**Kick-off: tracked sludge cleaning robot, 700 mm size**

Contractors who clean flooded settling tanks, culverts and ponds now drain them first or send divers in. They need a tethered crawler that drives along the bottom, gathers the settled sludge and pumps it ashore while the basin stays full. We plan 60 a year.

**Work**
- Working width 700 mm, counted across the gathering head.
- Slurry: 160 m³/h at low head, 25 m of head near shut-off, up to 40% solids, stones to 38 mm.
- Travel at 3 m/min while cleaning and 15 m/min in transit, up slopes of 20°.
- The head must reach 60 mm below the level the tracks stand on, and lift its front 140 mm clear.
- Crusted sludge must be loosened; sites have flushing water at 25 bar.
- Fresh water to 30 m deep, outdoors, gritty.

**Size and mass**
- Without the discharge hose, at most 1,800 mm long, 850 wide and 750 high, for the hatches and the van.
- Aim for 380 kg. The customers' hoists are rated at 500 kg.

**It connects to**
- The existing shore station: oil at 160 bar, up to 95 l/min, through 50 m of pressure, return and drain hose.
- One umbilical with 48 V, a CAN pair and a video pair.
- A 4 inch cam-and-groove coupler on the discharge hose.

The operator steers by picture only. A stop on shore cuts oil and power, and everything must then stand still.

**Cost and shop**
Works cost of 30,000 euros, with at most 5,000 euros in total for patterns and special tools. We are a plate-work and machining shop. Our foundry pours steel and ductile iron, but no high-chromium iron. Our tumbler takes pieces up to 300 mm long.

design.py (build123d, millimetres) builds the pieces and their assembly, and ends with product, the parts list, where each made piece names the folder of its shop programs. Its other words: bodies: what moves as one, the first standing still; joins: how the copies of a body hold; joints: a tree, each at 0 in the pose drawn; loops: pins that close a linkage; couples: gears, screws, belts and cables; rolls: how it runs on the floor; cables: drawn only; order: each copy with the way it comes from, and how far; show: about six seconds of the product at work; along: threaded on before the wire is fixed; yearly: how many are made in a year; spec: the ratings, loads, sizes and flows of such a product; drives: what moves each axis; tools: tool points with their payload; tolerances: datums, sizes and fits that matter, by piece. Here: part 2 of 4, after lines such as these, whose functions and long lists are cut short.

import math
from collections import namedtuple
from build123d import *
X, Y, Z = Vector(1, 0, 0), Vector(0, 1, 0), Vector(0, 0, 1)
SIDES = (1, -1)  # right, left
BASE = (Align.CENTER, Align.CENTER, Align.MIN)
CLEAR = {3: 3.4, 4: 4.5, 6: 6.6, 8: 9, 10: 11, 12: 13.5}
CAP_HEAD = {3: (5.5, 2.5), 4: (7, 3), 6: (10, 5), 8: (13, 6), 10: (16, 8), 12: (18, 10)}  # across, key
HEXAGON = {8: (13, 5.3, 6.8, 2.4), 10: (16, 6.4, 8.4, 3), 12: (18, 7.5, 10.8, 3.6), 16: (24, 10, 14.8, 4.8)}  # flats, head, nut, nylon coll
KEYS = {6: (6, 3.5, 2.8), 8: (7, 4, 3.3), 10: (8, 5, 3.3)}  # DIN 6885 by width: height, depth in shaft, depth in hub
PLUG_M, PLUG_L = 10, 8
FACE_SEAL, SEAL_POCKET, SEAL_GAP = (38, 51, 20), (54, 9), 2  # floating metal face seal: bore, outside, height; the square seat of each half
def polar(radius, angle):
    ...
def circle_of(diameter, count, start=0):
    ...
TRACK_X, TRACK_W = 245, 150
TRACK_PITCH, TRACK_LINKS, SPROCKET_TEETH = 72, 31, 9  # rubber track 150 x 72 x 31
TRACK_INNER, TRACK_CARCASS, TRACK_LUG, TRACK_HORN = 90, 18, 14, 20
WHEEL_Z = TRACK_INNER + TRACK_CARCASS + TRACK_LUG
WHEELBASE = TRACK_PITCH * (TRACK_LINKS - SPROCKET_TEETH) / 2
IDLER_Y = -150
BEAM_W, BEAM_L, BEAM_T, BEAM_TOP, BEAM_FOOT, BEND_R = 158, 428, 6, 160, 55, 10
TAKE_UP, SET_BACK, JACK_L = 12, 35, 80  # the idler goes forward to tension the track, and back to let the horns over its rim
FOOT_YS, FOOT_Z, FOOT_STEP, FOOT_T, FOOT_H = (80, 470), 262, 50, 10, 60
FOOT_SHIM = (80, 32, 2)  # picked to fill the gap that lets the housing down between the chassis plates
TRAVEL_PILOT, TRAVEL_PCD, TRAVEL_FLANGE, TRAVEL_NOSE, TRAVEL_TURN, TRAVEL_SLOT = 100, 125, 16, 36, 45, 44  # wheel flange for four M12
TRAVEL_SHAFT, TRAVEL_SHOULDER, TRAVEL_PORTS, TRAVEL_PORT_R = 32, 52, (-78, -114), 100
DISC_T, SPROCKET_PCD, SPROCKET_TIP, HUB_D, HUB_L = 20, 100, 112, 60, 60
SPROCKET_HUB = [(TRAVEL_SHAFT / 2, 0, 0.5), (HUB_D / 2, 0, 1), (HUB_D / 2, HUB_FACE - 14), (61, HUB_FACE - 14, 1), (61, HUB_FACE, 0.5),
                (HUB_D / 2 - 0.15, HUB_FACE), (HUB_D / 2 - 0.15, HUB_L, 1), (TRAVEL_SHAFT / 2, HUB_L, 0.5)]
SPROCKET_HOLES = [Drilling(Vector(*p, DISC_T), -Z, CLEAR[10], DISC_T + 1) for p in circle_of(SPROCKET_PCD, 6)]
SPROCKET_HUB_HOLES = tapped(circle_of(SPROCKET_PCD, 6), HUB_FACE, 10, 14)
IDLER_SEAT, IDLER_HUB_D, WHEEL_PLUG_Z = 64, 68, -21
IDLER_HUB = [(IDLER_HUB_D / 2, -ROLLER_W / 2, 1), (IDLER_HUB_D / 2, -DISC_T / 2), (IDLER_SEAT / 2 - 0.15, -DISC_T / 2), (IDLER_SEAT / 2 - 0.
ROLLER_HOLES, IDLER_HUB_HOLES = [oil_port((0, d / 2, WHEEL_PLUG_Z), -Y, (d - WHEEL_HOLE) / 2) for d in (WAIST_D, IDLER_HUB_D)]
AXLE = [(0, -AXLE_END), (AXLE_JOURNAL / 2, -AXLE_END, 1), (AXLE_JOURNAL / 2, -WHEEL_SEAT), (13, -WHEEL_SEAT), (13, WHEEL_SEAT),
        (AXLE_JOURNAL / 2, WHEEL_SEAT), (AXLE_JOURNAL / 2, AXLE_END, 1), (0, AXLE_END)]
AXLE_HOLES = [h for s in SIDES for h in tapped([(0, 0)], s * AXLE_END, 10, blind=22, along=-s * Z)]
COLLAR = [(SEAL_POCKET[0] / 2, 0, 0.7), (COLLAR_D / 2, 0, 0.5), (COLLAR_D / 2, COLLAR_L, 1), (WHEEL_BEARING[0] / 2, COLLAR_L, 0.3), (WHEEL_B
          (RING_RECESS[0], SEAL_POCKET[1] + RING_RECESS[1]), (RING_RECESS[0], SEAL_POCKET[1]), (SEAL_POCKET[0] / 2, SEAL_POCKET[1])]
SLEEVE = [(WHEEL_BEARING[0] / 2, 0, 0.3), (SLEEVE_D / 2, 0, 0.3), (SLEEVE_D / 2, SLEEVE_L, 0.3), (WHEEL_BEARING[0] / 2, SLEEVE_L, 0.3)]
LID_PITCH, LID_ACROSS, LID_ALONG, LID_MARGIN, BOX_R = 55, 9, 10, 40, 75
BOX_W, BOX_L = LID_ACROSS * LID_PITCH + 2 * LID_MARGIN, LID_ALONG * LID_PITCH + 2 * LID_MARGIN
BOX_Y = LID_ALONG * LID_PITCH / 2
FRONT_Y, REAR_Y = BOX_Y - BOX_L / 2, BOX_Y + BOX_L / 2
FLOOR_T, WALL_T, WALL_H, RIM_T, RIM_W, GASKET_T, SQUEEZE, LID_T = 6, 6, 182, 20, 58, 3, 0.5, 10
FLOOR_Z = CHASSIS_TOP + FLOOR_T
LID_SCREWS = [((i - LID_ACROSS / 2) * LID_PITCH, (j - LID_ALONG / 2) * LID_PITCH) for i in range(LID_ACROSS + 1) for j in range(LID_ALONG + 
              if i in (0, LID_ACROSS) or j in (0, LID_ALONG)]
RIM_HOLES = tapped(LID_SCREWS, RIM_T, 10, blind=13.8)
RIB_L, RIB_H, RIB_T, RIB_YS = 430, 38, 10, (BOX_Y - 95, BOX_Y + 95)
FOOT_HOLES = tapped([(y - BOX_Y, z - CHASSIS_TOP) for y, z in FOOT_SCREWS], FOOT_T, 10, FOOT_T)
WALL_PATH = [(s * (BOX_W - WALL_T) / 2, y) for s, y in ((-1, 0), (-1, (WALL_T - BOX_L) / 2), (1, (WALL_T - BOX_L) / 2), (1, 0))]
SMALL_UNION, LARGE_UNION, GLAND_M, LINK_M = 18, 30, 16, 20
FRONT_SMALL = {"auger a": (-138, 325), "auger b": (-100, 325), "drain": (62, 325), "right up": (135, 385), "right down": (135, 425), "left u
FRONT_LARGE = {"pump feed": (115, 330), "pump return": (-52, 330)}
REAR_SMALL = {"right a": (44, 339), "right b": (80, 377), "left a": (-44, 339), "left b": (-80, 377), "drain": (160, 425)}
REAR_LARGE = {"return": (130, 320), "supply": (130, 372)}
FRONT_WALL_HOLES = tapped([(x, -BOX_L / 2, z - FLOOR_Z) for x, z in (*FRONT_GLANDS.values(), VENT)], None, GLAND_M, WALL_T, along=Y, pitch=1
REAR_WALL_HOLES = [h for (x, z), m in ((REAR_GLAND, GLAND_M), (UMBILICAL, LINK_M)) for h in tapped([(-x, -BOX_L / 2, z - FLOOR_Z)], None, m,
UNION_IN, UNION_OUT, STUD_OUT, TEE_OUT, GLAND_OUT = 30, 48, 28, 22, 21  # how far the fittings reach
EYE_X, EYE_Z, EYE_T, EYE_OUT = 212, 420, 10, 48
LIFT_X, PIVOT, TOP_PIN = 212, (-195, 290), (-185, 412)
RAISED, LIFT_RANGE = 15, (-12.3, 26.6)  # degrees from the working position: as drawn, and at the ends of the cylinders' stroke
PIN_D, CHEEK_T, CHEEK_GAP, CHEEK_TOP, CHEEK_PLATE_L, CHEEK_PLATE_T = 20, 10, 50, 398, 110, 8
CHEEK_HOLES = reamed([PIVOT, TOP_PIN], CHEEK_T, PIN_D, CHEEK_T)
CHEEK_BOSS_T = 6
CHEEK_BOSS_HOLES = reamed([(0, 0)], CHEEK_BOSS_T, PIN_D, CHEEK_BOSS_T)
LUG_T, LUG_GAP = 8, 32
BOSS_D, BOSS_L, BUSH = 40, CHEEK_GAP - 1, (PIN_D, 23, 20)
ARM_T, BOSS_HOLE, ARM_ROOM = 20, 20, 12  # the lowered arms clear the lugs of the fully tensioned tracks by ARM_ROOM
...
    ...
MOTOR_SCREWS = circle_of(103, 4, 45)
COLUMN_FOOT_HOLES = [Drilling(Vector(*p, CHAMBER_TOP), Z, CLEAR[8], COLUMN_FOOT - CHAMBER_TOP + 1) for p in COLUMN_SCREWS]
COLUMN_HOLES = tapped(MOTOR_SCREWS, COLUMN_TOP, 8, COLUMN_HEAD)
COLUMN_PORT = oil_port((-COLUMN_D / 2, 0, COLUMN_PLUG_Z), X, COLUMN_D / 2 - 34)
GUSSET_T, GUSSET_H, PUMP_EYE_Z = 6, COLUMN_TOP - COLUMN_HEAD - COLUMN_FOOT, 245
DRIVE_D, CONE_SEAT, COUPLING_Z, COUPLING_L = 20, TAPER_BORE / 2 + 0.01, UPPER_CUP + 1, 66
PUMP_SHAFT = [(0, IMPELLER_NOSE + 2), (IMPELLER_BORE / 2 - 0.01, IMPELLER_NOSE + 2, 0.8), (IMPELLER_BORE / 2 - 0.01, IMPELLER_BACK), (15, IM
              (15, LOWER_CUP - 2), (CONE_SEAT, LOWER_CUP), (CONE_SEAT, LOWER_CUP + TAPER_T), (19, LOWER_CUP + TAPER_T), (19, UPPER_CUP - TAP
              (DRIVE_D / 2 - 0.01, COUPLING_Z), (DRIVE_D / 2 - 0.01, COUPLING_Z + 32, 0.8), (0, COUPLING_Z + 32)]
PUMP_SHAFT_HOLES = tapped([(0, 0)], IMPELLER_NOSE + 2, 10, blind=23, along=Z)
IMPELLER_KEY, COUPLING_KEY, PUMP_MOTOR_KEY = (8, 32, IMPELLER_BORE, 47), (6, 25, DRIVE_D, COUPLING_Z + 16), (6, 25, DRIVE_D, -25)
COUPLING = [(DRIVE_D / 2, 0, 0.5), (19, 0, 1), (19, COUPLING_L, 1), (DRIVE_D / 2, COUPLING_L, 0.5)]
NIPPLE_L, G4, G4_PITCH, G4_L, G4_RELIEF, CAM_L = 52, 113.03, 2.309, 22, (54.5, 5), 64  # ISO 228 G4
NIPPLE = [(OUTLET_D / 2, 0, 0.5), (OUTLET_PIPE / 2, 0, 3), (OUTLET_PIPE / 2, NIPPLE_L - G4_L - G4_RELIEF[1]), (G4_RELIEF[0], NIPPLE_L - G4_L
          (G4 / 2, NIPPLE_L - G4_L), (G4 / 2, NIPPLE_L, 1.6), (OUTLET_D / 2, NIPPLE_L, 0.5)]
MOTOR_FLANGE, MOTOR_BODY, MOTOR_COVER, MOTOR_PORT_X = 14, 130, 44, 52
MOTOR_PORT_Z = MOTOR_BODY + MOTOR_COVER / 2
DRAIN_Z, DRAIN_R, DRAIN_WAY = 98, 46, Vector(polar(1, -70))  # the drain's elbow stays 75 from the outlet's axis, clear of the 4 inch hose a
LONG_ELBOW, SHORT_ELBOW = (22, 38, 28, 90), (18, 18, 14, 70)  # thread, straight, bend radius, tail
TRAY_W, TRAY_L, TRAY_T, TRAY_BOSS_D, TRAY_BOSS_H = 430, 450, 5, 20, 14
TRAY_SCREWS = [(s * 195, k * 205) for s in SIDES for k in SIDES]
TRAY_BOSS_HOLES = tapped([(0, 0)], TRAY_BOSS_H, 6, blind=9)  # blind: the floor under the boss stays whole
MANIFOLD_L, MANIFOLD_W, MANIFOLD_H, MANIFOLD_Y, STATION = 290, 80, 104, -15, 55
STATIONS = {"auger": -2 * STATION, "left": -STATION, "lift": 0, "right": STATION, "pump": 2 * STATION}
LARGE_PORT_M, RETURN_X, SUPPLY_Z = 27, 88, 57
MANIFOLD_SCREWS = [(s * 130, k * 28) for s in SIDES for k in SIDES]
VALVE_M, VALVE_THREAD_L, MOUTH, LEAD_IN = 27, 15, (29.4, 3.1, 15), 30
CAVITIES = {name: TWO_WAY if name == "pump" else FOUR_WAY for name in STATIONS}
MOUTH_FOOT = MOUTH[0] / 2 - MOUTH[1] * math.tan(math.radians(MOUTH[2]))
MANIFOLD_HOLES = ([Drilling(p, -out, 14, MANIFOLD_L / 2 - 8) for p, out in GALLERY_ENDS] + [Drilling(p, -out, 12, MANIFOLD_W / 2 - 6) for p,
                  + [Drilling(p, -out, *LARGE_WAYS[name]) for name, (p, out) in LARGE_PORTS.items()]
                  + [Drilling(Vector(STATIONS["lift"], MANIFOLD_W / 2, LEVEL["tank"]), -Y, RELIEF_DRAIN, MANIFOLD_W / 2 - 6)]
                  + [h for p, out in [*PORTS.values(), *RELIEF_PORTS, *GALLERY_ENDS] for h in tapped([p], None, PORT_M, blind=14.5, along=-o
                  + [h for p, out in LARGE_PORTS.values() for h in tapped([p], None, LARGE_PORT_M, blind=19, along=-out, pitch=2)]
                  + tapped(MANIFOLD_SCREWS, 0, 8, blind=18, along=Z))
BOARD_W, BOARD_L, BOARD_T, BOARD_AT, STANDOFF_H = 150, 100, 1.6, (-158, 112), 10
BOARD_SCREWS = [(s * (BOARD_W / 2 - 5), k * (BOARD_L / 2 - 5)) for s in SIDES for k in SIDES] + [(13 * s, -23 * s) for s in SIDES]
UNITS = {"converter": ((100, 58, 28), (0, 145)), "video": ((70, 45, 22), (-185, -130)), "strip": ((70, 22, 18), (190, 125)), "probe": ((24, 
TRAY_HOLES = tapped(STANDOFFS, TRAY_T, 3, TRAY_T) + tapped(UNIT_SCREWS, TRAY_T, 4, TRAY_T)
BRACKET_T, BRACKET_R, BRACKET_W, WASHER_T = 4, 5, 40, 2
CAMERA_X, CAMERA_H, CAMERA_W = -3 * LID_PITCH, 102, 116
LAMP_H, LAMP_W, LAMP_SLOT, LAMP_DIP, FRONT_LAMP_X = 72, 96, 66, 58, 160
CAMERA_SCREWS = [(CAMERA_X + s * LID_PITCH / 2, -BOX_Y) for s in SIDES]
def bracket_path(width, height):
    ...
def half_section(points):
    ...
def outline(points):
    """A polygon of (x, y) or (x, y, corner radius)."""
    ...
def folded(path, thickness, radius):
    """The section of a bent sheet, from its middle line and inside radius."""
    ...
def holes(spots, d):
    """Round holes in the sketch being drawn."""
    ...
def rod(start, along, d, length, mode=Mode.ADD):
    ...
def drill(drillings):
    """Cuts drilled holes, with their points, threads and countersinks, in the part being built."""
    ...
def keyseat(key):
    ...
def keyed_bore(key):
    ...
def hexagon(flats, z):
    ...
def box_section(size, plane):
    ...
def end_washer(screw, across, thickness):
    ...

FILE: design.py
def make_idler_hub():
    with BuildPart() as hub:
        revolve(half_section(IDLER_HUB), Axis.Z)
        drill(IDLER_HUB_HOLES)
    return hub.part


def make_idler_disc():
    with BuildPart() as disc:
        with BuildSketch():
            Circle(TRACK_INNER)
            holes([(0, 0)], IDLER_SEAT)
            holes(circle_of(122, 8), 26)
        extrude(amount=DISC_T)
    return disc.part


def make_axle():
    with BuildPart() as axle:
        revolve(half_section(AXLE), Axis.Z)
        drill(AXLE_HOLES)
    return axle.part


def make_seal_sleeve():
    with BuildPart() as sleeve:
        revolve(half_section(SLEEVE), Axis.Z)
    return sleeve.part


def make_seal_collar():
    with BuildPart() as collar:
        revolve(half_section(COLLAR), Axis.Z)
    return collar.part


def make_sprocket_hub():
    with BuildPart() as hub:
        revolve(half_section(SPROCKET_HUB), Axis.Z)
        extrude(keyed_bore(TRAVEL_KEY), amount=HUB_L, mode=Mode.SUBTRACT)
        drill(SPROCKET_HUB_HOLES)
    return hub.part


def make_track_sprocket():
    tooth = outline([(TRACK_INNER - 8, -19), (SPROCKET_TIP, -8, 5), (SPROCKET_TIP, 8, 5), (TRACK_INNER - 8, 19)])
    with BuildPart() as sprocket:
        with BuildSketch() as teeth:
            Circle(TRACK_INNER)
            with PolarLocations(0, SPROCKET_TEETH):
                add(tooth)
            fillet(teeth.vertices().filter_by(lambda v: abs(math.hypot(v.X, v.Y) - TRACK_INNER) < 0.01), 3)
            holes([(0, 0)], HUB_D)
        extrude(amount=DISC_T)
        drill(SPROCKET_HOLES)
    return sprocket.part


def track_place(link):
    """The place of a link, counted rearward from the top of the sprocket; its +y points out of the loop."""
    wrap, run = SPROCKET_TEETH / 2, WHEELBASE / TRACK_PITCH
    half, link = divmod(link, wrap + run)
    place = Pos(WHEELBASE / 2, 0) * Rot(0, 0, -180 * min(link, wrap) / wrap) * Pos(TRACK_PITCH * max(link - wrap, 0), 0)
    return Rot(0, 0, 180 * half) * place


def make_rubber_track():
    outer = TRACK_INNER + TRACK_CARCASS
    cores = [track_place(k + 0.5) for k in range(TRACK_LINKS)]
    lug = outline([(-18, outer - 4), (18, outer - 4), (11, outer + TRACK_LUG), (-11, outer + TRACK_LUG)])
    horn = outline([(-5, TRACK_INNER - TRACK_HORN), (5, TRACK_INNER - TRACK_HORN), (10, TRACK_INNER + 2), (-10, TRACK_INNER + 2)])
    with BuildPart() as track:
        with BuildSketch():
            SlotCenterToCenter(WHEELBASE, 2 * outer)
            SlotCenterToCenter(WHEELBASE, 2 * TRACK_INNER, mode=Mode.SUBTRACT)
            with Locations(*cores):
                add(lug)
        extrude(amount=TRACK_W / 2, both=True)
        with BuildSketch(Plane.XY.offset(13), Plane.XY.offset(-24)):
            with Locations(*cores):
                add(horn)
        extrude(amount=11)
        with Locations(*[track_place(k) * Pos(0, outer - 10) for k in range(TRACK_LINKS)]):
            Box(36, 30, DISC_T + 4, mode=Mode.SUBTRACT)  # windows for the sprocket's teeth
    return track.part


def make_travel_motor():
    with BuildPart() as motor:
        revolve(half_section([(0, -138), (46, -138, 3), (46, -124), (50, -124, 1), (50, -TRAVEL_FLANGE), (76, -TRAVEL_FLANGE, 1), (76, 0, 1), (TRAVEL_PILOT / 2, 0), (TRAVEL_PILOT / 2, 12, 1),
                              (42, 12), (42, TRAVEL_NOSE, 3), (20.05, TRAVEL_NOSE), (20.05, -20), (0, -20)]), Axis.Z)
        with Locations((52, 0, sum(TRAVEL_PORTS) / 2)):
            Box(44, 46, 66)  # counterbalance valves
        for z in TRAVEL_PORTS:
            rod((70, 0, z), X, 22, TRAVEL_PORT_R - 70)
        for x, y in circle_of(TRAVEL_PCD, 4, 45):
            rod((x, y, 0), -Z, CLEAR[12], TRAVEL_FLANGE, Mode.SUBTRACT)
    return motor.part


def make_travel_motor_shaft():
    end = TRAVEL_SHOULDER + HUB_L - 2
    with BuildPart() as shaft:
        revolve(half_section([(0, -19.5), (20, -19.5), (20, TRAVEL_SHOULDER), (TRAVEL_SHAFT / 2, TRAVEL_SHOULDER), (TRAVEL_SHAFT / 2, end, 1), (0, end)]), Axis.Z)
        extrude(keyseat(TRAVEL_KEY), amount=10, mode=Mode.SUBTRACT)
        rod((0, 0, end), -Z, 12, 26, Mode.SUBTRACT)
    return shaft.part


# ================================================================ housing
def make_housing_floor():
    with BuildPart() as floor:
        with BuildSketch():
            RectangleRounded(BOX_W, BOX_L, BOX_R)
        extrude(amount=FLOOR_T)
    return floor.part


def housing_wall(small, large, threads, hand):
    with BuildPart() as wall:
        extrude(folded(WALL_PATH, WALL_T, BOX_R - WALL_T), amount=WALL_H, dir=Z)
        for spots, d in ((small, SMALL_UNION), (large, LARGE_UNION)):
            for x, z in spots.values():
                rod((hand * x, -BOX_L / 2, z - FLOOR_Z), Y, d + 0.5, WALL_T, Mode.SUBTRACT)
        drill(threads)
    return wall.part


def make_front_wall():
    return housing_wall(FRONT_SMALL, FRONT_LARGE, FRONT_WALL_HOLES, 1)


def make_rear_wall():
    return housing_wall(REAR_SMALL, REAR_LARGE, REAR_WALL_HOLES, -1)


def make_housing_rim():
    with BuildPart() as rim:
        with BuildSketch():
            RectangleRounded(BOX_W, BOX_L, BOX_R)
            RectangleRounded(BOX_W - 2 * RIM_W, BOX_L - 2 * RIM_W, 20, mode=Mode.SUBTRACT)
        extrude(amount=RIM_T)
        drill(RIM_HOLES)
    return rim.part


def make_lid_gasket():
    with BuildPart() as gasket:
        with BuildSketch():
            RectangleRounded(BOX_W - 50, BOX_L - 50, 30)
            RectangleRounded(BOX_W - 2 * RIM_W, BOX_L - 2 * RIM_W, 20, mode=Mode.SUBTRACT)
            holes(LID_SCREWS, CLEAR[10])
        extrude(amount=GASKET_T)
    return gasket.part


def make_lid():
    with BuildPart() as lid:
        with BuildSketch():
            RectangleRounded(BOX_W, BOX_L, BOX_R)
            holes(LID_SCREWS, CLEAR[10])
        extrude(amount=LID_T)
    return lid.part


def make_lid_rib():
    with BuildPart() as rib:
        extrude(outline([(-RIB_L / 2, 0), (-RIB_L / 2, -8), (110 - RIB_L / 2, -RIB_H, 60), (RIB_L / 2 - 110, -RIB_H, 60), (RIB_L / 2, -8), (RIB_L / 2, 0)]), amount=RIB_T, dir=Z)
    return rib.part


def make_floor_rib():
    end = BOX_L / 2
    with BuildPart() as rib:  # with the two feet, it holds the floor against 30 m of water
        extrude(outline([(-end, 0), (-end, -22, 8), (-130, -FOOT_H, 200), (130, -FOOT_H, 200), (end, -22, 8), (end, 0)]), amount=FOOT_T, dir=Z)
    return rib.part


def make_housing_foot():
    with BuildPart() as foot:
        add(make_floor_rib())
        drill(FOOT_HOLES)
    return foot.part


def make_foot_shim():
    with BuildPart() as shim:
        with BuildSketch():
            RectangleRounded(*FOOT_SHIM[:2], 3)
            holes([(s * FOOT_STEP / 2, 0) for s in SIDES], CLEAR[12])
        extrude(amount=FOOT_SHIM[2])
    return shim.part


def make_lifting_eye():
    with BuildPart() as eye:
        with BuildSketch():
            add(outline([(0, -45), (EYE_OUT + 29, -28, 26), (EYE_OUT + 29, 28, 26), (0, 45)]))
            holes([(EYE_OUT, 0)], 28)
        extrude(amount=EYE_T)
    return eye.part


def wall_y(x):
    """Where the outside of the front wall lies at x, round its corner."""
    return FRONT_Y + BOX_R - math.sqrt(BOX_R ** 2 - max(x - BOX_W / 2 + BOX_R, 0) ** 2)


def cheek_outline(back, top):
    return outline([(back, 300), *top, (TOP_PIN[0] + 36, CHEEK_TOP, 6), (TOP_PIN[0] + 18, TOP_PIN[1] + 24, 20), (TOP_PIN[0] - 24, TOP_PIN[1] + 24, 22), (TOP_PIN[0] - 24, 370, 60),
                    (PIVOT[0] - 32, PIVOT[1] - 27, 24), (PIVOT[0] + 40, PIVOT[1] - 27, 40)])


def make_inner_cheek():
    with BuildPart() as cheek:
        extrude(cheek_outline(FRONT_Y, [(FRONT_Y, CHEEK_TOP)]), amount=CHEEK_T, dir=Z)
        drill(CHEEK_HOLES)
    return cheek.part


def make_outer_cheek():
    back = wall_y(LIFT_X + CHEEK_GAP / 2)
    with BuildPart() as cheek:
        with BuildSketch():
            add(cheek_outline(back, [(back, 458), (back - 56, 458, 28), (back - 56, CHEEK_TOP, 8)]))
            holes([(back - 28, 430)], 28)  # lifting eye
        extrude(amount=CHEEK_T)
        drill(CHEEK_HOLES)
    return cheek.part


def make_cheek_boss():
    with BuildPart() as boss:
        Cylinder(BOSS_D / 2, CHEEK_BOSS_T, align=BASE)
        drill(CHEEK_BOSS_HOLES)
    return boss.part


def make_bracket_top():
    front = FRONT_Y - CHEEK_PLATE_L
    with BuildPart() as top:
        with BuildSketch():
            with Locations((0, front)):
                Rectangle(CHEEK_GAP, CHEEK_PLATE_L + 10, align=(Align.CENTER, Align.MIN))
            with Locations((-LIFT_X, BOX_Y)):
                RectangleRounded(BOX_W, BOX_L, BOX_R, mode=Mode.SUBTRACT)
            holes([(-13, front + 14), (13, front + 14), (0, front + 55)], 8)
        extrude(amount=CHEEK_PLATE_T)
    return top.part


def make_tray_boss():
    with BuildPart() as boss:
        Cylinder(TRAY_BOSS_D / 2, TRAY_BOSS_H, align=BASE)
        drill(TRAY_BOSS_HOLES)
    return boss.part


def make_tray():
    with BuildPart() as tray:
        with BuildSketch():
            RectangleRounded(TRAY_W, TRAY_L, 15)
            holes(TRAY_SCREWS, CLEAR[6])
            holes([(x, MANIFOLD_Y + y) for x, y in MANIFOLD_SCREWS], CLEAR[8])
            holes([UNITS["probe"][1]], 14)
            with Locations(*[(RETURN_X, MANIFOLD_Y + s * (MANIFOLD_W / 2 + 19)) for s in SIDES]):
                RectangleRounded(70, 40, 5, mode=Mode.SUBTRACT)  # room for a spanner on the return line's nuts
        extrude(amount=TRAY_T)
        drill(TRAY_HOLES)
    return tray.part


def lead_in(wide, narrow):
    return (wide - narrow) / 2 / math.tan(math.radians(LEAD_IN))


def cavity(bores):
    points = [(0, 0), (MOUTH[0] / 2, 0), (MOUTH_FOOT, -MOUTH[1]), (VALVE_M / 2, VALVE_M / 2 - MOUTH_FOOT - MOUTH[1]), (VALVE_M / 2, -VALVE_THREAD_L), (bores[0][0] / 2, -VALVE_THREAD_L)]
    for (wide, depth), (narrow, _) in zip(bores, bores[1:]):
        points += [(wide / 2, -depth), (narrow / 2, -depth - lead_in(wide, narrow))]
    with BuildPart() as room:
        revolve(half_section([*points, (bores[-1][0] / 2, -bores[-1][1]), (0, -bores[-1][1])]), Axis.Z)
    return room.part


def make_manifold():
    with BuildPart() as block:
        Box(MANIFOLD_L, MANIFOLD_W, MANIFOLD_H, align=BASE)
        for name, x in STATIONS.items():
            with Locations((x, 0, MANIFOLD_H)):
                add(cavity(CAVITIES[name]), mode=Mode.SUBTRACT)
        drill(MANIFOLD_HOLES)
    return block.part


def make_valve_board():
    with BuildPart() as board:
        with BuildSketch():
            Rectangle(BOARD_W, BOARD_L)
            holes(BOARD_SCREWS, 3.2)
        extrude(amount=BOARD_T)
    return board.part


def u_bracket(width, height, screws, slot):
    with BuildPart() as bracket:
        extrude(folded(bracket_path(width, height), BRACKET_T, BRACKET_R), amount=BRACKET_W / 2, both=True)
        with BuildSketch(Plane.YZ):
            Rectangle(height, BRACKET_W, align=(Align.MIN, Align.CENTER))
            with Locations((height, 0)):
                Circle(BRACKET_W / 2)
            holes([(height, 0)], CLEAR[8])
        extrude(amount=width, both=True, mode=Mode.INTERSECT)
        with BuildSketch(Plane.XZ):
            with Locations(*[(x, 0) for x in screws]):
                SlotCenterToCenter(slot, CLEAR[10])
        extrude(amount=BRACKET_T, both=True, mode=Mode.SUBTRACT)
    return bracket.part


def make_camera_bracket():
    return u_bracket(CAMERA_W, CAMERA_H, [x - CAMERA_X for x, _ in CAMERA_SCREWS], 2)


def make_lamp_bracket():
    return u_bracket(LAMP_W, LAMP_H, [0], LAMP_SLOT)


# ================================================================ head
def make_hood():
    with BuildPart() as shell:
        extrude(folded(SHELL_PATH, SHELL_T, BEND_R), amount=HOOD_RIGHT - HOOD_LEFT, dir=Z)
        fillet(shell.edges().filter_by(Axis.X).group_by(Axis.Y)[0], SKIRT_R)
        with BuildSketch(Plane.YZ.offset(HOOD_REAR)):
            with Locations((WINDOW_Z, PUMP_X - HOOD_LEFT)):
                RectangleRounded(WINDOW_H, WINDOW_W, 10)
        extrude(amount=-SHELL_T, mode=Mode.SUBTRACT)
        drill(SHELL_HOLES)
    return shell.part


def make_left_side_plate():
    with BuildPart() as plate:
        with BuildSketch():
            add(outline(SIDE_OUTLINE))
            with Locations(CASE):
                RectangleRounded(CASE_L + 6, CASE_W + 6, CASE_R + 3)
            with Locations((0, HOOD_SOLE)):
                Rectangle(CASE_L, SHOE_T, align=(Align.CENTER, Align.MAX), mode=Mode.SUBTRACT)
            holes([(0, 0)], CARTRIDGE_PILOT)
            holes([AUGER_MOTOR], SAE_PILOT + 0.3)
        extrude(amount=LEFT_T)
        drill(LEFT_PLATE_HOLES)
    return plate.part


def make_right_side_plate():
    with BuildPart() as plate:
        with BuildSketch():
            add(outline(SIDE_OUTLINE))
            holes([(0, 0)], CARTRIDGE_PILOT)
            holes(END_SCREWS + CARTRIDGE_SCREWS, CLEAR[10])
        extrude(amount=PLATE_T)
    return plate.part


def make_skid_shoe():
    with BuildPart() as shoe:
        extrude(folded(SHOE_PATH, SHOE_T, BEND_R), amount=SHOE_W, dir=Z)
    return shoe.part


def make_end_rim():
    top, rear, slope = HOOD_TOP - SHELL_T, HOOD_REAR - SHELL_T, HOOD_SLOPE - SHELL_T * math.sqrt(2)
    with BuildPart() as rim:
        extrude(outline([(HOOD_LIP + 2, top), (HOOD_LIP + 2, top - END_RIM_W, 5), (rear - END_RIM_W - 50, top - END_RIM_W, 20), (rear - END_RIM_W, top - END_RIM_W - 50, 20),
                         (rear - END_RIM_W, END_RIM_FOOT, 5), (rear, END_RIM_FOOT), (rear, slope - rear, BEND_R + 1), (slope - top, top, BEND_R + 1)]), amount=END_RIM_T, dir=Z)
        drill(END_RIM_HOLES)
    return rim.part


def make_hood_rib():
    with BuildPart() as rib:
        Box(HOOD_RIGHT - END_RIM_T - HOOD_LEFT, END_RIM_W, HOOD_RIB_T, align=(Align.MIN, Align.MAX, Align.MIN))
    return rib.part


def make_lift_arm():
    y, z = PIVOT[0] - AUGER_Y, PIVOT[1] - AUGER_Z
    idler = Vector(y, z) + Vector(IDLER_Y - TAKE_UP - PIVOT[0], WHEEL_Z - PIVOT[1]).rotate(Axis.Z, LIFT_RANGE[0])
    heel, knee = SUCTION_FLOOR - AUGER_Z, idler + Vector(polar(WHEEL_Z + ARM_ROOM, ARM_KNEE))
    with BuildPart() as arm:
        with BuildSketch():
            add(outline([(HOOD_REAR, heel), (HOOD_REAR + ARM_HEEL, heel), (knee.X, knee.Y), (y + 14, z - 28), (y - 13, z + 28), (90, HOOD_SLOPE - 90), (HOOD_REAR, HOOD_SLOPE - HOOD_REAR)]))
            holes([idler], 2 * (WHEEL_Z + ARM_ROOM))
            with Locations((y, z)):
                Circle(35)
            holes([(y, z)], BOSS_D)
        extrude(amount=ARM_T)
    return arm.part


def make_arm_boss():
    with BuildPart() as boss:
        revolve(half_section(ARM_BOSS), Axis.Z)
        drill(ARM_BOSS_HOLES)
    return boss.part


def make_fork_lug():
    y, z = ROD_PIN
    with BuildPart() as lug:
        extrude(outline([(POST_TOE, HOOD_TOP), (y + 15, HOOD_TOP), (y + 15, POST_TOP, 40), (y + 24, z + 22, 21), (POST_BACK, z + 22, 21), (POST_BACK, POST_TOP), (POST_KNEE, POST_TOP, 12)]), amount=LUG_T, dir=Z)
        drill(LUG_HOLES)
    return lug.part


def make_fork_web():
    with BuildPart() as web:
        extrude(folded(WEB_PATH, WEB_T, WEB_R), amount=LUG_GAP / 2, both=True)
    return web.part


def make_bar_seat():
    with BuildPart() as seat:
        with BuildSketch():
            RectangleRounded(SEAT_L, SEAT_W, 3)
            holes(SEAT_HOLES, CLEAR[8])
        extrude(amount=SEAT_T)
    return seat.part


def make_case_wall():
    with BuildPart() as wall:
        extrude(folded(CASE_PATH, CASE_T, CASE_R - CASE_T), amount=CASE_D, dir=Z)
    return wall.part


def make_case_post():
    with BuildPart() as post:
        Cylinder(POST_D / 2, CASE_D, align=BASE)
        drill(POST_HOLES)
    return post.part


def make_case_gasket():
    with BuildPart() as gasket:
        with BuildSketch():
            RectangleRounded(CASE_L, CASE_W, CASE_R)
            RectangleRounded(CASE_L - 20, CASE_W - 2 * (CASE_T + POST_D), CASE_R - 10, mode=Mode.SUBTRACT)
            holes(CASE_POSTS, CLEAR[8])
        extrude(amount=CASE_GASKET_T)
    return gasket.part


def make_case_cover():
    with BuildPart() as cover:
        with BuildSketch():
            RectangleRounded(CASE_L, CASE_W, CASE_R)
            holes(CASE_POSTS, CLEAR[8])
        extrude(amount=COVER_T)
        drill(COVER_HOLES)
    return cover.part


def make_chain_guide():
    half, lead = GUIDE_L / 2, GUIDE_W / 2 * math.tan(math.radians(GUIDE_LEAD))
    with BuildPart() as guide:
        extrude(outline([(lead - half, 0), (half - lead, 0), (half + lead, GUIDE_W), (-half - lead, GUIDE_W)]), amount=GUIDE_H, dir=Z)
        drill(GUIDE_HOLES)
    return guide.part


def make_suction_wall():
    with BuildPart() as wall:
        extrude(folded(SUCTION_PATH, SUCTION_T, SUCTION_R), amount=SUCTION_H, dir=Z)
    return wall.part


def make_suction_floor():
    half, back, corner = SUCTION_W / 2 + SUCTION_LAND, SUCTION_REAR + SUCTION_LAND, SUCTION_R + SUCTION_T + SUCTION_LAND
    left, right = HOOD_LEFT + SUCTION_LAND - PUMP_X, HOOD_RIGHT - SUCTION_LAND - PUMP_X
    tip, wing = SUCTION_FRONT + WING_TIP, SUCTION_FRONT + WING_W
    with BuildPart() as floor:
        with BuildSketch():
            add(outline([(right, SUCTION_FRONT), (right, tip, WING_R), (right - WING_TAPER, wing, WING_R), (half, wing, WING_R), (half, back, corner),
                         (-half, back, corner), (-half, wing, WING_R), (left + WING_TAPER, wing, WING_R), (left, tip, WING_R), (left, SUCTION_FRONT)]))
            holes(WING_HOLES, CLEAR[6])
        extrude(amount=SUCTION_T)
    return floor.part


def make_pump_deck():
    with BuildPart() as deck:
        with BuildSketch():
            add(outline([(-100, SUCTION_FRONT), (115, SUCTION_FRONT), (174, -70, 40), (155, 95, 30), (76, 164, 40), (-38, 172, 40), (-129, 118, 24), (-138, -110, 40)]))
            holes([(0, 0)], EYE_D)
        extrude(amount=DECK_T)
        drill(DECK_HOLES)
    return deck.part

def make_inlet_grille():
    with BuildPart() as grille:
        with BuildSketch():
            RectangleRounded(GRILLE_W, WINDOW_H + 10, 5)
            with GridLocations(GRILLE_SLOT + GRILLE_BAR, 0, GRILLE_SLOTS, 1):
                RectangleRounded(GRILLE_SLOT, WINDOW_H - 4, 8, mode=Mode.SUBTRACT)
        extrude(amount=GRILLE_T)
        drill(GRILLE_HOLES)
    return grille.part


def make_scraper_lip():
    with BuildPart() as lip:
        with BuildSketch():
            with Locations((0, STRIP_H / 2)):
                Rectangle(SCRAPER_L, SCRAPER_H, align=(Align.CENTER, Align.MAX))
            holes(SCRAPER_SCREWS, 7.5)
        extrude(amount=SCRAPER_T)
    return lip.part


def make_clamp_strip():
    with BuildPart() as strip:
        with BuildSketch():
            RectangleRounded(SCRAPER_L, STRIP_H, 3)
            holes(SCRAPER_SCREWS, CLEAR[6])
        extrude(amount=STRIP_T)
    return strip.part


def make_spray_bar():
    with BuildPart() as bar:
        extrude(box_section(BAR, Plane.YZ), amount=BAR_L / 2, both=True)
        drill(BAR_HOLES)
    return bar.part


def make_bar_cap():
    with BuildPart() as cap:  # covers the tube's sawn end; butt-welded all round and dressed flush
        with BuildSketch():
            RectangleRounded(BAR[0], BAR[1], BAR[3])
        extrude(amount=CAP_T)
    return cap.part


def make_bar_tab():
    with BuildPart() as tab:
        with BuildSketch():
            add(outline([(-TAB_L / 2, -TAB_W / 2), (TAB_L / 2, -TAB_W / 2), (TAB_L / 2, TAB_W / 2, 8), (-TAB_L / 2, TAB_W / 2, 8)]))
            holes([(0, 0)], CLEAR[8])
        extrude(amount=TAB_T)
    return tab.part


def make_jet_socket():
    with BuildPart() as socket:
        rod((0, 0, JET_SOCKET_L), -Z, JET_SOCKET_D, JET_SOCKET_L + JET_SOCKET_D)
        split(bisect_by=Plane.XY.rotated((0, JET_DIP, 0)))
        drill(JET_SOCKET_HOLES)
    return socket.part


def make_inlet_socket():
    with BuildPart() as socket:
        Cylinder(INLET_D / 2, INLET_H, align=BASE)
        drill(INLET_HOLES)
    return socket.part


def lift_pin(grip):
    with BuildPart() as pin:
        revolve(half_section(pin_outline(grip)), Axis.Z)
        extrude(hexagon(PIN_FLATS, PIN_HEAD), amount=-2 * grip, mode=Mode.INTERSECT)
    return pin.part


def make_long_pin():
    return lift_pin(LONG_GRIP)


def make_short_pin():
    return lift_pin(SHORT_GRIP)


def make_cylinder_barrel():
    with BuildPart() as barrel:
        Cylinder(20, BOSS_L)
        rod((12, 0, 0), X, 34, 30)
        rod((40, 0, 0), X, BARREL_D, BARREL_END - 52)
        rod((BARREL_END - 12, 0, 0), X, BARREL_D - 7, 12)
        for x in CYLINDER_PORTS:
            rod((x, 0, 26), Z, 18, CYLINDER_PORT_OUT - 26)
        with Locations(*[Pos(x, 0, 0) * Rot(0, 90, 0) for x in (46, BARREL_END - 24)]):
            Torus(BARREL_D / 2 + 0.5, 1.2, mode=Mode.SUBTRACT)  # seams of the base and the gland
        for s in SIDES:
            rod((BARREL_END, s * 21, 0), -X, 5, 5, Mode.SUBTRACT)  # for a pin spanner
        rod((120, 0, 0), X, BORE_D, STROKE + 35, Mode.SUBTRACT)
        rod((120, 0, 0), X, ROD_D + 0.1, BARREL_END, Mode.SUBTRACT)
        rod((0, 0, -BOSS_L), Z, PIN_D, 2 * BOSS_L, Mode.SUBTRACT)
    return barrel.part


def make_cylinder_rod():
    with BuildPart() as ram:
        rod((BARREL_END - CLOSED, 0, 0), -X, ROD_D, BARREL_END - 120)
        rod((120 - CLOSED, 0, 0), X, BORE_D - 0.1, 35)
    return ram.part


def make_rod_eye():
    with BuildPart() as eye:
        Cylinder(20, LUG_GAP - 1)
        rod((0, 0, 0), -X, LUG_GAP - 3, CLOSED - BARREL_END)
        rod((0, 0, 0), -Y, 7, 27)  # grease nipple
        rod((0, 0, -LUG_GAP), Z, PIN_D, 2 * LUG_GAP, Mode.SUBTRACT)
    return eye.part


# ================================================================ auger
def make_auger_tube():
    with BuildPart() as tube:
        Cylinder(TUBE_D / 2, TUBE_L)
        Cylinder(TUBE_D / 2 - TUBE_WALL, TUBE_L, mode=Mode.SUBTRACT)
        drill(TUBE_HOLES)
    return tube.part


def make_auger_hub():
    with BuildPart() as hub:
        revolve(half_section(auger_hub_outline()), Axis.Z)
        drill(AUGER_HUB_HOLES)
    return hub.part


def flight_half(radius):
    """Half the flight's thickness along the axis, which grows where the helix is steep."""
    return FLIGHT_T / 2 * math.hypot(1, AUGER_PITCH / (2 * math.pi * radius))


def flight(lefthand):
    outer = AUGER_D / 2
    with BuildPart() as blade:
        with BuildLine():
            path = Helix(AUGER_PITCH, AUGER_PITCH * (180 - FLIGHT_GAP) / 360, outer, lefthand=lefthand)
        with BuildSketch(Plane.XZ):
            Polygon(*[(r, s * flight_half(r)) for r, s in ((FLIGHT_INNER, -1), (outer, -1), (outer, 1), (FLIGHT_INNER, 1))], align=None)
        sweep(path=path, is_frenet=True)
    return blade.part


def make_right_flight():
    return flight(False)


def make_left_flight():
    return flight(True)


def make_drive_stub():
    with BuildPart() as stub:
        revolve(half_section(DRIVE_STUB), Axis.Z)
        extrude(keyseat(STUB_KEY), amount=10, mode=Mode.SUBTRACT)
        drill(STUB_HOLES + DRIVE_STUB_HOLES)
    return stub.part


def make_tail_stub():
    with BuildPart() as stub:
        revolve(half_section(TAIL_STUB), Axis.Z)
        drill(STUB_HOLES)
    return stub.part


def face_groove():
    return make_ring(FACE_RING[0], FACE_RING[0] + 2 * FACE_GROOVE[0], FACE_GROOVE[1])


def make_bearing_cartridge():
    with BuildPart() as cartridge:
        revolve(half_section(CARTRIDGE), Axis.Z)
        add(face_groove(), mode=Mode.SUBTRACT)
        drill(CARTRIDGE_HOLES)
    return cartridge.part


def cap_blank():
    with BuildPart() as blank:
        with BuildSketch():
            Circle(CARTRIDGE_D / 2)
            holes(CARTRIDGE_SCREWS, CLEAR[10])
        extrude(amount=END_CAP_T)
    return blank.part


def make_bearing_cap():
    with BuildPart() as cap:
        add(cap_blank())
        add(face_groove(), mode=Mode.SUBTRACT)
        drill(CAP_HOLES)
    return cap.part


def make_auger_motor():
    with BuildPart() as motor:
        with BuildSketch():
            Circle(43)
            SlotCenterToCenter(SAE_BOLTS, 28)
            holes(circle_of(SAE_BOLTS, 2), CLEAR[12])
        extrude(amount=-SAE_FLANGE)
        rings = [p for z in (-138, -128, -116, -92) for p in ((40, z - 0.7), (39, z), (40, z + 0.7))]
        revolve(half_section([(0, -152), (40, -152, 3), *rings, (40, -78), (35, -72), (35, -SAE_FLANGE), (SAE_PILOT / 2, -SAE_FLANGE), (SAE_PILOT / 2, 6, 1), (0, 6)]), Axis.Z)
        for x, y in circle_of(56, 4, 45):
            add(Pos(x, y) * Solid.extrude(hexagon(13, -152).face(), -6 * Z))
        for z in AUGER_PORTS:
            rod((0, 0, z), (*polar(1, AUGER_PORT_TURN), 0), 21, AUGER_PORT_R)
        rod((0, 0, 6), -Z, 40.1, 46, Mode.SUBTRACT)
    return motor.part


def make_auger_motor_shaft():
    with BuildPart() as shaft:
        revolve(half_section([(0, -39.5), (20, -39.5), (20, CHAIN_SHOULDER), (CHAIN_SHAFT / 2, CHAIN_SHOULDER), (CHAIN_SHAFT / 2, -STUB_END, 1), (0, -STUB_END)]), Axis.Z)
        extrude(keyseat(AUGER_MOTOR_KEY), amount=10, mode=Mode.SUBTRACT)
        rod((0, 0, -STUB_END), -Z, 8, 20, Mode.SUBTRACT)
    return shaft.part


def make_chain_wheel():
    seat = 0.505 * CHAIN_ROLLER
    with BuildPart() as wheel:
        revolve(half_section([(0, -CHAIN_WHEEL_T / 2), (46, -CHAIN_WHEEL_T / 2), (58, -5), (58, 5), (46, CHAIN_WHEEL_T / 2), (39, CHAIN_WHEEL_T / 2),
                              (39, CHAIN_WHEEL_L - CHAIN_WHEEL_T / 2, 1), (0, CHAIN_WHEEL_L - CHAIN_WHEEL_T / 2)]), Axis.Z)
        with BuildSketch():
            with PolarLocations(CHAIN_R, CHAIN_TEETH):
                Circle(seat)
                Polygon((-3, -7.4), (7, -12), (7, 12), (-3, 7.4), align=None)
        extrude(amount=CHAIN_WHEEL_T / 2, both=True, mode=Mode.SUBTRACT)
        extrude(keyed_bore(STUB_KEY), amount=CHAIN_WHEEL_L, both=True, mode=Mode.SUBTRACT)
    return wheel.part


def make_chain_wheel_washer():
    return end_washer(*WHEEL_WASHER)


def chain_pin(k):
    """The k-th pin, clockwise from the top of the auger's wheel, from the middle of the chain."""
    half, k = divmod(k, CHAIN_LINKS / 2)
    pin = Vector(CHAIN_C * (min(k / CHAIN_RUN, 1) - 0.5), 0) + Vector(polar(CHAIN_R, 90 - 360 * max(k - CHAIN_RUN, 0) / CHAIN_TEETH))
    return pin.rotate(Axis.Z, 180 * half)


def make_drive_chain():
    pins = [chain_pin(k) for k in range(CHAIN_LINKS)]
    links = [Location((a + b) / 2, (0, 0, math.degrees(math.atan2(b.Y - a.Y, b.X - a.X)))) for a, b in zip(pins, pins[1:] + pins[:1])]
    with BuildPart() as chain:
        for some, near in ((links[::2], 8.6), (links[1::2], 12.8)):
            with BuildSketch(Plane.XY.offset(near), Plane.XY.offset(-near - 3.5)):
                with Locations(*some):
                    SlotCenterToCenter(CHAIN_PITCH, 21)
            extrude(amount=3.5)
        with Locations(*pins):
            Cylinder(CHAIN_ROLLER / 2, 17.2)
            Cylinder(4.14, 36.1)
    return chain.part


# ================================================================ pump
def snail(radius, height, rounding, foot, outlet_top=0):
    """A scroll of two half turns about two centres, which widens clockwise to the outlet; with outlet_top, the outlet is blended in."""
    lean = math.tan(math.radians(DRAFT))
    with BuildPart() as scroll:
        for hand in SIDES:
            r = radius + hand * VOLUTE_GROWTH
            plane = Plane((*polar(hand * VOLUTE_GROWTH, OUTLET_ANGLE), 0), x_dir=(*polar(-1, OUTLET_ANGLE), 0), z_dir=(*polar(1, OUTLET_ANGLE + 90), 0))
            with BuildPart() as half:
                revolve(plane * outline([(0, foot), (r - foot * lean, foot), (r - height * lean, height, rounding), (0, height)]), Axis(plane.origin, Z))
                if outlet_top:
                    drafted(OUTLET, OUTLET_PIPE, foot, outlet_top)
                    fillet([e for e in half.edges(Select.NEW) if e.center().Z > foot + 1], 3)
                split(bisect_by=plane, keep=Keep.TOP if hand > 0 else Keep.BOTTOM)
    return scroll.part


def drafted(at, top_d, z0, z1, mode=Mode.ADD):
    add(Solid.make_cone(top_d / 2 + (z1 - z0) * math.tan(math.radians(DRAFT)), top_d / 2, z1 - z0, Plane((*at, z0))), mode=mode)


def volute_outside(stock=0):
    foot = VOLUTE_FOOT - stock
    with BuildPart() as body:
        add(snail(VOLUTE_R, VOLUTE_H, VOLUTE_ROUND, foot, OUTLET_TOP + stock))
        drafted((0, 0), NECK_D, 60, NECK_TOP + stock)
        fillet(body.edges(Select.NEW), 3)
        for ear, root in zip(VOLUTE_EARS, EAR_ROOTS):
            with BuildPart():
                drafted(ear, EAR_D, foot, EAR_TOP)
                drafted(root, EAR_D + 8, foot, EAR_TOP)
            fillet([e for e in body.edges(Select.NEW) if e.center().Z > foot + 1], 3)
    return body.part


def volute_inside(foot):
    with BuildPart() as room:
        add(snail(VOLUTE_R - VOLUTE_WALL, VOLUTE_H - VOLUTE_WALL, VOLUTE_ROUND - VOLUTE_WALL, foot))
        rod((*OUTLET, foot), Z, OUTLET_D, OUTLET_TOP + VOLUTE_FOOT - 2 * foot)
    return room.part


def make_volute():
    with BuildPart() as volute:
        add(volute_outside())
        add(volute_inside(VOLUTE_FOOT - 1), mode=Mode.SUBTRACT)
        revolve(Plane.XZ * outline(NECK_SEAT), Axis.Z, mode=Mode.SUBTRACT)
        drill(VOLUTE_EAR_HOLES + VOLUTE_HOLES)
    return volute.part


def vane_section(z):
    with BuildSketch(Plane.XY.offset(z)) as section:
        SlotArc(Edge.make_three_point_arc(*VANE), VANE_T + 2 * (z - IMPELLER_NOSE) * math.tan(math.radians(DRAFT)))
    return section.sketch


def impeller_casting(stock=0):
    with BuildPart() as vane:
        loft([vane_section(IMPELLER_NOSE - stock), vane_section(SHROUD_Z)], ruled=True)
    lean = math.tan(math.radians(DRAFT))
    rim = IMPELLER_D / 2 + stock
    with BuildPart() as casting:
        revolve(half_section([(0, IMPELLER_NOSE - stock), (IMPELLER_HUB / 2 - stock * lean, IMPELLER_NOSE - stock), (IMPELLER_HUB / 2 + (SHROUD_Z - IMPELLER_NOSE) * lean, SHROUD_Z),
                              (rim, SHROUD_Z), (rim + stock / 6, IMPELLER_BACK + stock), (0, IMPELLER_BACK + stock)]), Axis.Z)
        with PolarLocations(0, VANES):
            add(vane.part)
        fillet([e for e in casting.edges() if abs(e.bounding_box().min.Z - SHROUD_Z) + e.bounding_box().size.Z < 0.01 and e.bounding_box().size.X < IMPELLER_D - 1], 3)
    return casting.part


def make_impeller():
    with BuildPart() as impeller:
        add(impeller_casting())
        chamfer(impeller.edges().group_by(Axis.Z)[-1], SHROUD_BEVEL)
        extrude(keyed_bore(IMPELLER_KEY), amount=IMPELLER_BACK, mode=Mode.SUBTRACT)
    return impeller.part


def make_impeller_washer():
    return end_washer(*IMPELLER_WASHER)


def scroll_plan(radius, outlet_d):
    with BuildSketch() as plan:
        for hand in SIDES:
            with BuildSketch(mode=Mode.PRIVATE) as half:
                Circle(radius + hand * VOLUTE_GROWTH)
                split(bisect_by=Plane.ZX, keep=Keep.TOP if hand > 0 else Keep.BOTTOM)
            with Locations(Rot(0, 0, OUTLET_ANGLE) * Pos(hand * VOLUTE_GROWTH, 0)):
                add(half.sketch)
        with Locations(OUTLET):
            Circle(outlet_d / 2)
    return plan.sketch


def volute_plan():
    with BuildSketch() as plan:
        add(scroll_plan(VOLUTE_R, OUTLET_PIPE + 4))
        for places, d in ((VOLUTE_EARS, EAR_D), (EAR_ROOTS, EAR_D + 8)):
            with Locations(*places):
                Circle(d / 2)
        holes(VOLUTE_EARS, CLEAR[10])
    return plan.sketch


def make_wear_plate():
    with BuildPart() as plate:
        with BuildSketch():
            add(volute_plan())
            holes([(0, 0)], EYE_D)
        extrude(amount=WEAR_T)
    return plate.part


def make_volute_gasket():
    with BuildPart() as gasket:
        with BuildSketch():
            add(volute_plan())
            add(scroll_plan(VOLUTE_R - VOLUTE_WALL, OUTLET_D), mode=Mode.SUBTRACT)
        extrude(amount=VOLUTE_GASKET_T)
    return gasket.part


def make_seal_housing():
    with BuildPart() as housing:
        revolve(half_section(SEAL_HOUSING), Axis.Z)
        drill(SEAL_HOUSING_HOLES)
    return housing.part


def make_bearing_column():
    with BuildPart() as column:
        revolve(half_section(column_outline()), Axis.Z)
        with BuildSketch(Plane.XY.offset(COLUMN_TOP)):
            Circle(NECK_D / 2)
            Rectangle(COLUMN_SQUARE, COLUMN_SQUARE, mode=Mode.SUBTRACT)
        extrude(amount=-COLUMN_HEAD, mode=Mode.SUBTRACT)
        drill(COLUMN_FOOT_HOLES + COLUMN_HOLES + COLUMN_PORT)
    return column.part


def make_column_gusset():
    with BuildPart() as gusset:
        extrude(outline([(3, 0), (24, 0), (24, 6), (8, 40, 60), (8, GUSSET_H - 30, 60), (14, GUSSET_H), (3, GUSSET_H), (0, GUSSET_H - 3), (0, 3)]), amount=GUSSET_T, dir=Z)
    return gusset.part


def make_pump_eye():
    with BuildPart() as eye:
        with BuildSketch():
            Rectangle(24, 36, align=(Align.MIN, Align.CENTER))
            with Locations((26, 0)):
                Circle(24)
            holes([(26, 0)], 32)
        extrude(amount=GUSSET_T)
    return eye.part


def make_pump_shaft():
    with BuildPart() as shaft:
        revolve(half_section(PUMP_SHAFT), Axis.Z)
        for key in (IMPELLER_KEY, COUPLING_KEY):
            extrude(keyseat(key), amount=10, mode=Mode.SUBTRACT)
        drill(PUMP_SHAFT_HOLES)
    return shaft.part


def make_shaft_coupling():
    with BuildPart() as coupling:
        revolve(half_section(COUPLING), Axis.Z)
        extrude(keyed_bore(COUPLING_KEY), amount=COUPLING_L, mode=Mode.SUBTRACT)
    return coupling.part


def make_outlet_nipple():
    with BuildPart() as nipple:
        revolve(half_section(NIPPLE), Axis.Z)
    return nipple.part


def make_cam_coupling():
    with BuildPart() as coupling:  # cam and groove adapter, type A, 4 inch, EN 14420-7
        revolve(half_section([(G4 / 2, 0), (63, 0, 1.5), (63, 22, 1.5), (59.75, 22), (59.75, CAM_L, 2), (OUTLET_D / 2 + 3, CAM_L, 1), (OUTLET_D / 2 + 3, G4_L + 1), (G4 / 2, G4_L + 1)]), Axis.Z)
        with Locations(*[(s * 63, 0, 11) for s in SIDES]):
            Box(8, 14, 16)  # lugs for a hook spanner
        with Locations((0, 0, CAM_L - 22)):
            Torus(66, 11, mode=Mode.SUBTRACT)
    return coupling.part


def make_pump_motor():
    with BuildPart() as motor:
        with BuildSketch():
            RectangleRounded(MOTOR_SQUARE, MOTOR_SQUARE, 10)
            holes(MOTOR_SCREWS, CLEAR[8])
        extrude(amount=MOTOR_FLANGE)
        revolve(half_section([(0, -7), (MOTOR_PILOT / 2 - 0.03, -7, 1), (MOTOR_PILOT / 2 - 0.03, MOTOR_FLANGE), (41, MOTOR_FLANGE), (44, 70), (44, MOTOR_BODY), (0, MOTOR_BODY)]), Axis.Z)
        with BuildSketch(Plane.XY.offset(MOTOR_BODY)):
            RectangleRounded(96, 86, 16)
        extrude(amount=MOTOR_COVER)
        with BuildSketch(Plane.XY.offset(MOTOR_BODY)):
            RectangleRounded(100, 92, 18)
        extrude(amount=4, both=True)  # the lip where cover and body meet
        with Locations(*[(s * 14, 0, MOTOR_BODY + MOTOR_COVER) for s in SIDES]):
            Box(6, 70, 6, align=BASE)
        with Locations((-8, -38, MOTOR_BODY - 24)):
            Box(44, 14, 40)  # pad for the rating plate, with its rivets
        for x, z in ((-25, 9), (9, 9), (-25, 39), (-6, 39)):
            rod((x, -45, MOTOR_BODY - z), -Y, 4, 1.2)
        with Locations((0, 40, MOTOR_BODY - 24)):
            Box(30, 18, 40)  # anti-cavitation valve
        for way, d, z, reach, m in ((X, 34, MOTOR_PORT_Z, MOTOR_PORT_X, LONG_ELBOW[0]), (-X, 34, MOTOR_PORT_Z, MOTOR_PORT_X, LONG_ELBOW[0]), (DRAIN_WAY, 28, DRAIN_Z, DRAIN_R, SHORT_ELBOW[0])):
            rod((0, 0, z), way, d, reach)
            rod(way * reach + z * Z, way, d, 5, Mode.SUBTRACT)
            rod(way * reach + z * Z, -way, m, 16, Mode.SUBTRACT)
        for x, y in MOTOR_SCREWS:
            rod((x, y, MOTOR_FLANGE), Z, 15, MOTOR_BODY + MOTOR_COVER, Mode.SUBTRACT)
        rod((0, 0, -7), Z, 25.1, 47, Mode.SUBTRACT)
    return motor.part


def make_pump_motor_shaft():
    with BuildPart() as shaft:
        revolve(half_section([(0, -41), (DRIVE_D / 2, -41, 1), (DRIVE_D / 2, -8.5), (12.5, -8.5), (12.5, 39.5), (0, 39.5)]), Axis.Z)
        extrude(keyseat(PUMP_MOTOR_KEY), amount=10, mode=Mode.SUBTRACT)
    return shaft.part


# ================================================================ standard parts
def make_cap_screw(m, length):
    across, key = CAP_HEAD[m]
    with BuildPart() as screw:
        revolve(half_section([(0, -length), (m / 2, -length, min(0.6, 0.12 * m)), (m / 2, 0), (across / 2, 0), (across / 2, m, m / 10), (0, m)]), Axis.Z)
        extrude(hexagon(key, m), amount=-0.55 * m, mode=Mode.SUBTRACT)
    return screw.part


def make_countersunk_screw(length):
    with BuildPart() as screw:
        revolve(half_section([(0, -length), (3, -length, 0.6), (3, -3.72), (6.72, 0), (0, 0)]), Axis.Z)
        extrude(hexagon(4, 0), amount=-2.6, mode=Mode.SUBTRACT)
    return screw.part


def make_hexagon_bolt(m, length):
    with BuildPart() as bolt:
        extrude(hexagon(HEXAGON[m][0], 0), amount=HEXAGON[m][1])
        revolve(half_section([(0, -length), (m / 2, -length, 0.6), (m / 2, 0), (0, 0)]), Axis.Z)
    return bolt.part


def make_nut(m, flats, height, collar=0):
    with BuildPart() as nut:
        extrude(hexagon(flats, 0), amount=height)
        if collar:
            revolve(half_section([(0, height), (0.47 * flats, height), (0.4 * flats, height + collar), (0, height + collar)]), Axis.Z)
        rod((0, 0, 0), Z, m, height + collar, Mode.SUBTRACT)
    return nut.part


def make_lock_nut(m):
    flats, _, height, collar = HEXAGON[m]
    return make_nut(m, flats, height, collar)


def make_ring(bore, outside, height):
    with BuildPart() as ring:
        Cylinder(outside / 2, height, align=BASE)
        Cylinder(bore / 2, height, align=BASE, mode=Mode.SUBTRACT)
    return ring.part


def make_inner_ring(bore, outside, width):
    return make_ring(bore, bore + 0.32 * (outside - bore), width)


def make_outer_ring(bore, outside, width):
    return make_ring(bore + 0.32 * (outside - bore) + 0.6, outside, width)


def make_taper_outer_ring():
    slope = math.tan(math.radians(TAPER_ANGLE))
    with BuildPart() as ring:
        Cylinder(TAPER_OD / 2, TAPER_CW, align=(Align.CENTER, Align.CENTER, Align.MIN))
        fillet(ring.edges().filter_by(GeomType.CIRCLE).sort_by(Axis.Z)[0], TAPER_RO)
        Cone(0.04 - TAPER_APEX * slope, 0.04 + (TAPER_CW - TAPER_APEX) * slope, TAPER_CW, align=(Align.CENTER, Align.CENTER, Align.MIN), mode=Mode.SUBTRACT)
    return ring.part


def make_taper_inner_ring():
    half = math.radians(TAPER_ANGLE - TAPER_LEAN)  # the roller's own taper
    slope = math.tan(math.radians(TAPER_LEAN) - half)
    long = 0.68 * TAPER_B
    low, high = TAPER_T - 0.87 * TAPER_B, TAPER_T - 0.19 * TAPER_B  # the raceway lies between two ribs
    r_low, r_high = (low - TAPER_APEX) * slope + 0.05, (high - TAPER_APEX) * slope + 0.05
    cage = (TAPER_BORE + TAPER_OD) / 4 + 0.2 * TAPER_ROLLER
    flare = 0.41 * TAPER_B * math.tan(math.radians(TAPER_LEAN))
    with BuildPart() as ring:
        with Locations((0, 0, (low + high) / 2)):
            Cone(cage - flare, cage + flare, 0.82 * TAPER_B)
            Cone(cage - flare - 0.12 * TAPER_ROLLER, cage + flare - 0.12 * TAPER_ROLLER, 0.82 * TAPER_B, mode=Mode.SUBTRACT)
        with Locations(*[Rot(0, 0, 360 * k / TAPER_N) * Pos(0, 0, TAPER_APEX) * Rot(0, TAPER_LEAN, 0) * Pos(0, 0, TAPER_S) for k in range(TAPER_N)]):
            Cone((TAPER_S - long / 2) * math.tan(half), (TAPER_S + long / 2) * math.tan(half), long)
        with BuildSketch(Plane.XZ):
            Polygon((TAPER_BORE / 2, TAPER_T - TAPER_B), (r_low + 0.12 * TAPER_ROLLER, TAPER_T - TAPER_B), (r_low + 0.12 * TAPER_ROLLER, low), (r_low, low), (r_high, high),
                    (r_high + 0.35 * TAPER_ROLLER, high), (r_high + 0.35 * TAPER_ROLLER, TAPER_T), (TAPER_BORE / 2, TAPER_T), align=None)
        revolve(axis=Axis.Z)
        fillet(ring.edges().filter_by(GeomType.CIRCLE).group_by(Axis.Z)[-1].sort_by(SortBy.RADIUS)[0], TAPER_RI)
    return ring.part


def make_face_seal_half():
    """A lapped ring of chilled iron with the rubber spring that seals and drives it, from the running face."""
    (bore, outside, height), tight = FACE_SEAL, SEAL_POCKET[0] / 2 + 0.04
    with BuildPart() as half:
        revolve(half_section([(bore / 2, 0, 0.5), (outside / 2, 0), (outside / 2, 2.5), (bore / 2 + 3, 2.5), (tight, 6), (tight, height / 2, 0.5),
                              (bore / 2 + 5, height / 2), (bore / 2 + 2.5, 7), (bore / 2, 7)]), Axis.Z)
    return half.part


def make_shaft_circlip():
    (thickness, width, lug), inner = SHAFT_CLIP, SHAFT_GROOVE[0]
    with BuildPart() as clip:
        with BuildSketch():
            with Locations((0, 0.2 * width)):
                Circle(inner + 0.8 * width)
            Rectangle(12, inner + lug, align=(Align.CENTER, Align.MAX))
            Rectangle(4, inner + lug, align=(Align.CENTER, Align.MAX), mode=Mode.SUBTRACT)
            holes([(0, 0)], 2 * inner)
            holes([(s * 4, -inner - lug / 2) for s in SIDES], 2)
        extrude(amount=thickness)
    return clip.part


def make_circlip(groove, thickness, width):
    with BuildPart() as clip:
        with BuildSketch():
            Circle(groove / 2)
            holes([(0, -0.2 * width)], groove - 1.6 * width)
            Rectangle(9, groove, align=(Align.CENTER, Align.MAX), mode=Mode.SUBTRACT)
        extrude(amount=thickness)
    return clip.part


def make_key(width, length):
    with BuildPart() as key:
        with BuildSketch():
            SlotOverall(length, width)
        extrude(amount=KEYS[width][0])
    return key.part


def make_o_ring(bore, cord):
    with BuildPart() as ring:
        Torus((bore + cord) / 2, cord / 2)
    return ring.part


def make_seal_head():
    with BuildPart() as head:
        revolve(half_section([(15.6, 0), (19, 0), (19, 4), (21.5, 4), (21.5, 8), (20, 8), (20, SEAL_HEAD - 3), (21.5, SEAL_HEAD - 3), (21.5, SEAL_HEAD), (17, SEAL_HEAD), (17, 5), (15.6, 5)]), Axis.Z)
    return head.part


def make_bulkhead_union(m):
    with BuildPart() as union:
        rod((0, 0, -UNION_IN), Z, m, UNION_IN + 12)
        extrude(hexagon(m + 6, 0), amount=8)
        extrude(hexagon(m + 4, 12), amount=14)  # swivel nut and ferrule of the hose
        rod((0, 0, 26), Z, m + 2, UNION_OUT - 26)
        rod((0, 0, -UNION_IN), Z, m - 8, UNION_IN + UNION_OUT, Mode.SUBTRACT)
    return union.part


def make_stud_fitting(m=PORT_M, stud=12, flats=24, nut=22, bore=12, tee=False):
    with BuildPart() as fitting:
        rod((0, 0, -stud), Z, m, stud + STUD_OUT)
        extrude(hexagon(flats, 0), amount=8)
        if tee:
            rod((-TEE_OUT, 0, STUD_OUT - 8), X, 14, 2 * TEE_OUT)
            rod((-TEE_OUT, 0, STUD_OUT - 8), X, 8, 2 * TEE_OUT, Mode.SUBTRACT)
        else:
            extrude(hexagon(nut, 12), amount=STUD_OUT - 12)
        rod((0, 0, -stud), Z, bore, stud + STUD_OUT - 4 * tee, Mode.SUBTRACT)
    return fitting.part


def make_oil_plug():
    with BuildPart() as plug:
        revolve(half_section([(0, -PLUG_L), (PLUG_M / 2, -PLUG_L, 0.6), (PLUG_M / 2, 0, 0.6), (0, 0)]), Axis.Z)
        extrude(hexagon(5, 0), amount=-4, mode=Mode.SUBTRACT)
    return plug.part


def make_screw_plug(m, length):
    with BuildPart() as plug:
        revolve(half_section([(0, -length), (m / 2, -length, 0.8), (m / 2, 0), (m / 2 + 2.5, 0), (m / 2 + 2.5, 4, 0.6), (0, 4)]), Axis.Z)
        extrude(hexagon(min(m / 2, 8), 4), amount=-7, mode=Mode.SUBTRACT)
    return plug.part


def make_hose_elbow(m, straight, radius, tail):
    with BuildPart() as elbow:
        rod((0, 0, -12), Z, m, 14)
        extrude(hexagon(m + 5, 0), amount=8)
        rod((0, 0, 0), Z, m - 6, straight)
        extrude(hexagon(m + 5, straight - 0.4 * straight - 2), amount=0.4 * straight)
        with BuildSketch(Plane.XY.offset(straight)):
            Circle(m / 2 - 3)
        revolve(axis=Axis((radius, 0, straight), Y), revolution_arc=90)
        rod((radius, 0, straight + radius), X, m - 6, tail - radius)
        rod((tail - 48, 0, straight + radius), X, m + 5, 48)
    return elbow.part


def make_cable_gland(m, cable):
    with BuildPart() as gland:
        revolve(half_section([(0, -WALL_T), (m / 2, -WALL_T), (m / 2, GLAND_OUT, 2), (0, GLAND_OUT)]), Axis.Z)
        extrude(hexagon(m + 3, 0), amount=5)
        extrude(hexagon(m + 2, 9), amount=8)
        rod((0, 0, -WALL_T), Z, cable, WALL_T + GLAND_OUT, Mode.SUBTRACT)
    return gland.part


def make_umbilical_socket():
    with BuildPart() as socket:
        revolve(half_section([(0, -14), (LINK_M / 2, -14), (LINK_M / 2, 0), (14, 0), (14, 32, 1), (11, 32), (11, 16), (0, 16)]), Axis.Z)
        extrude(hexagon(30, 0), amount=10)
    return socket.part
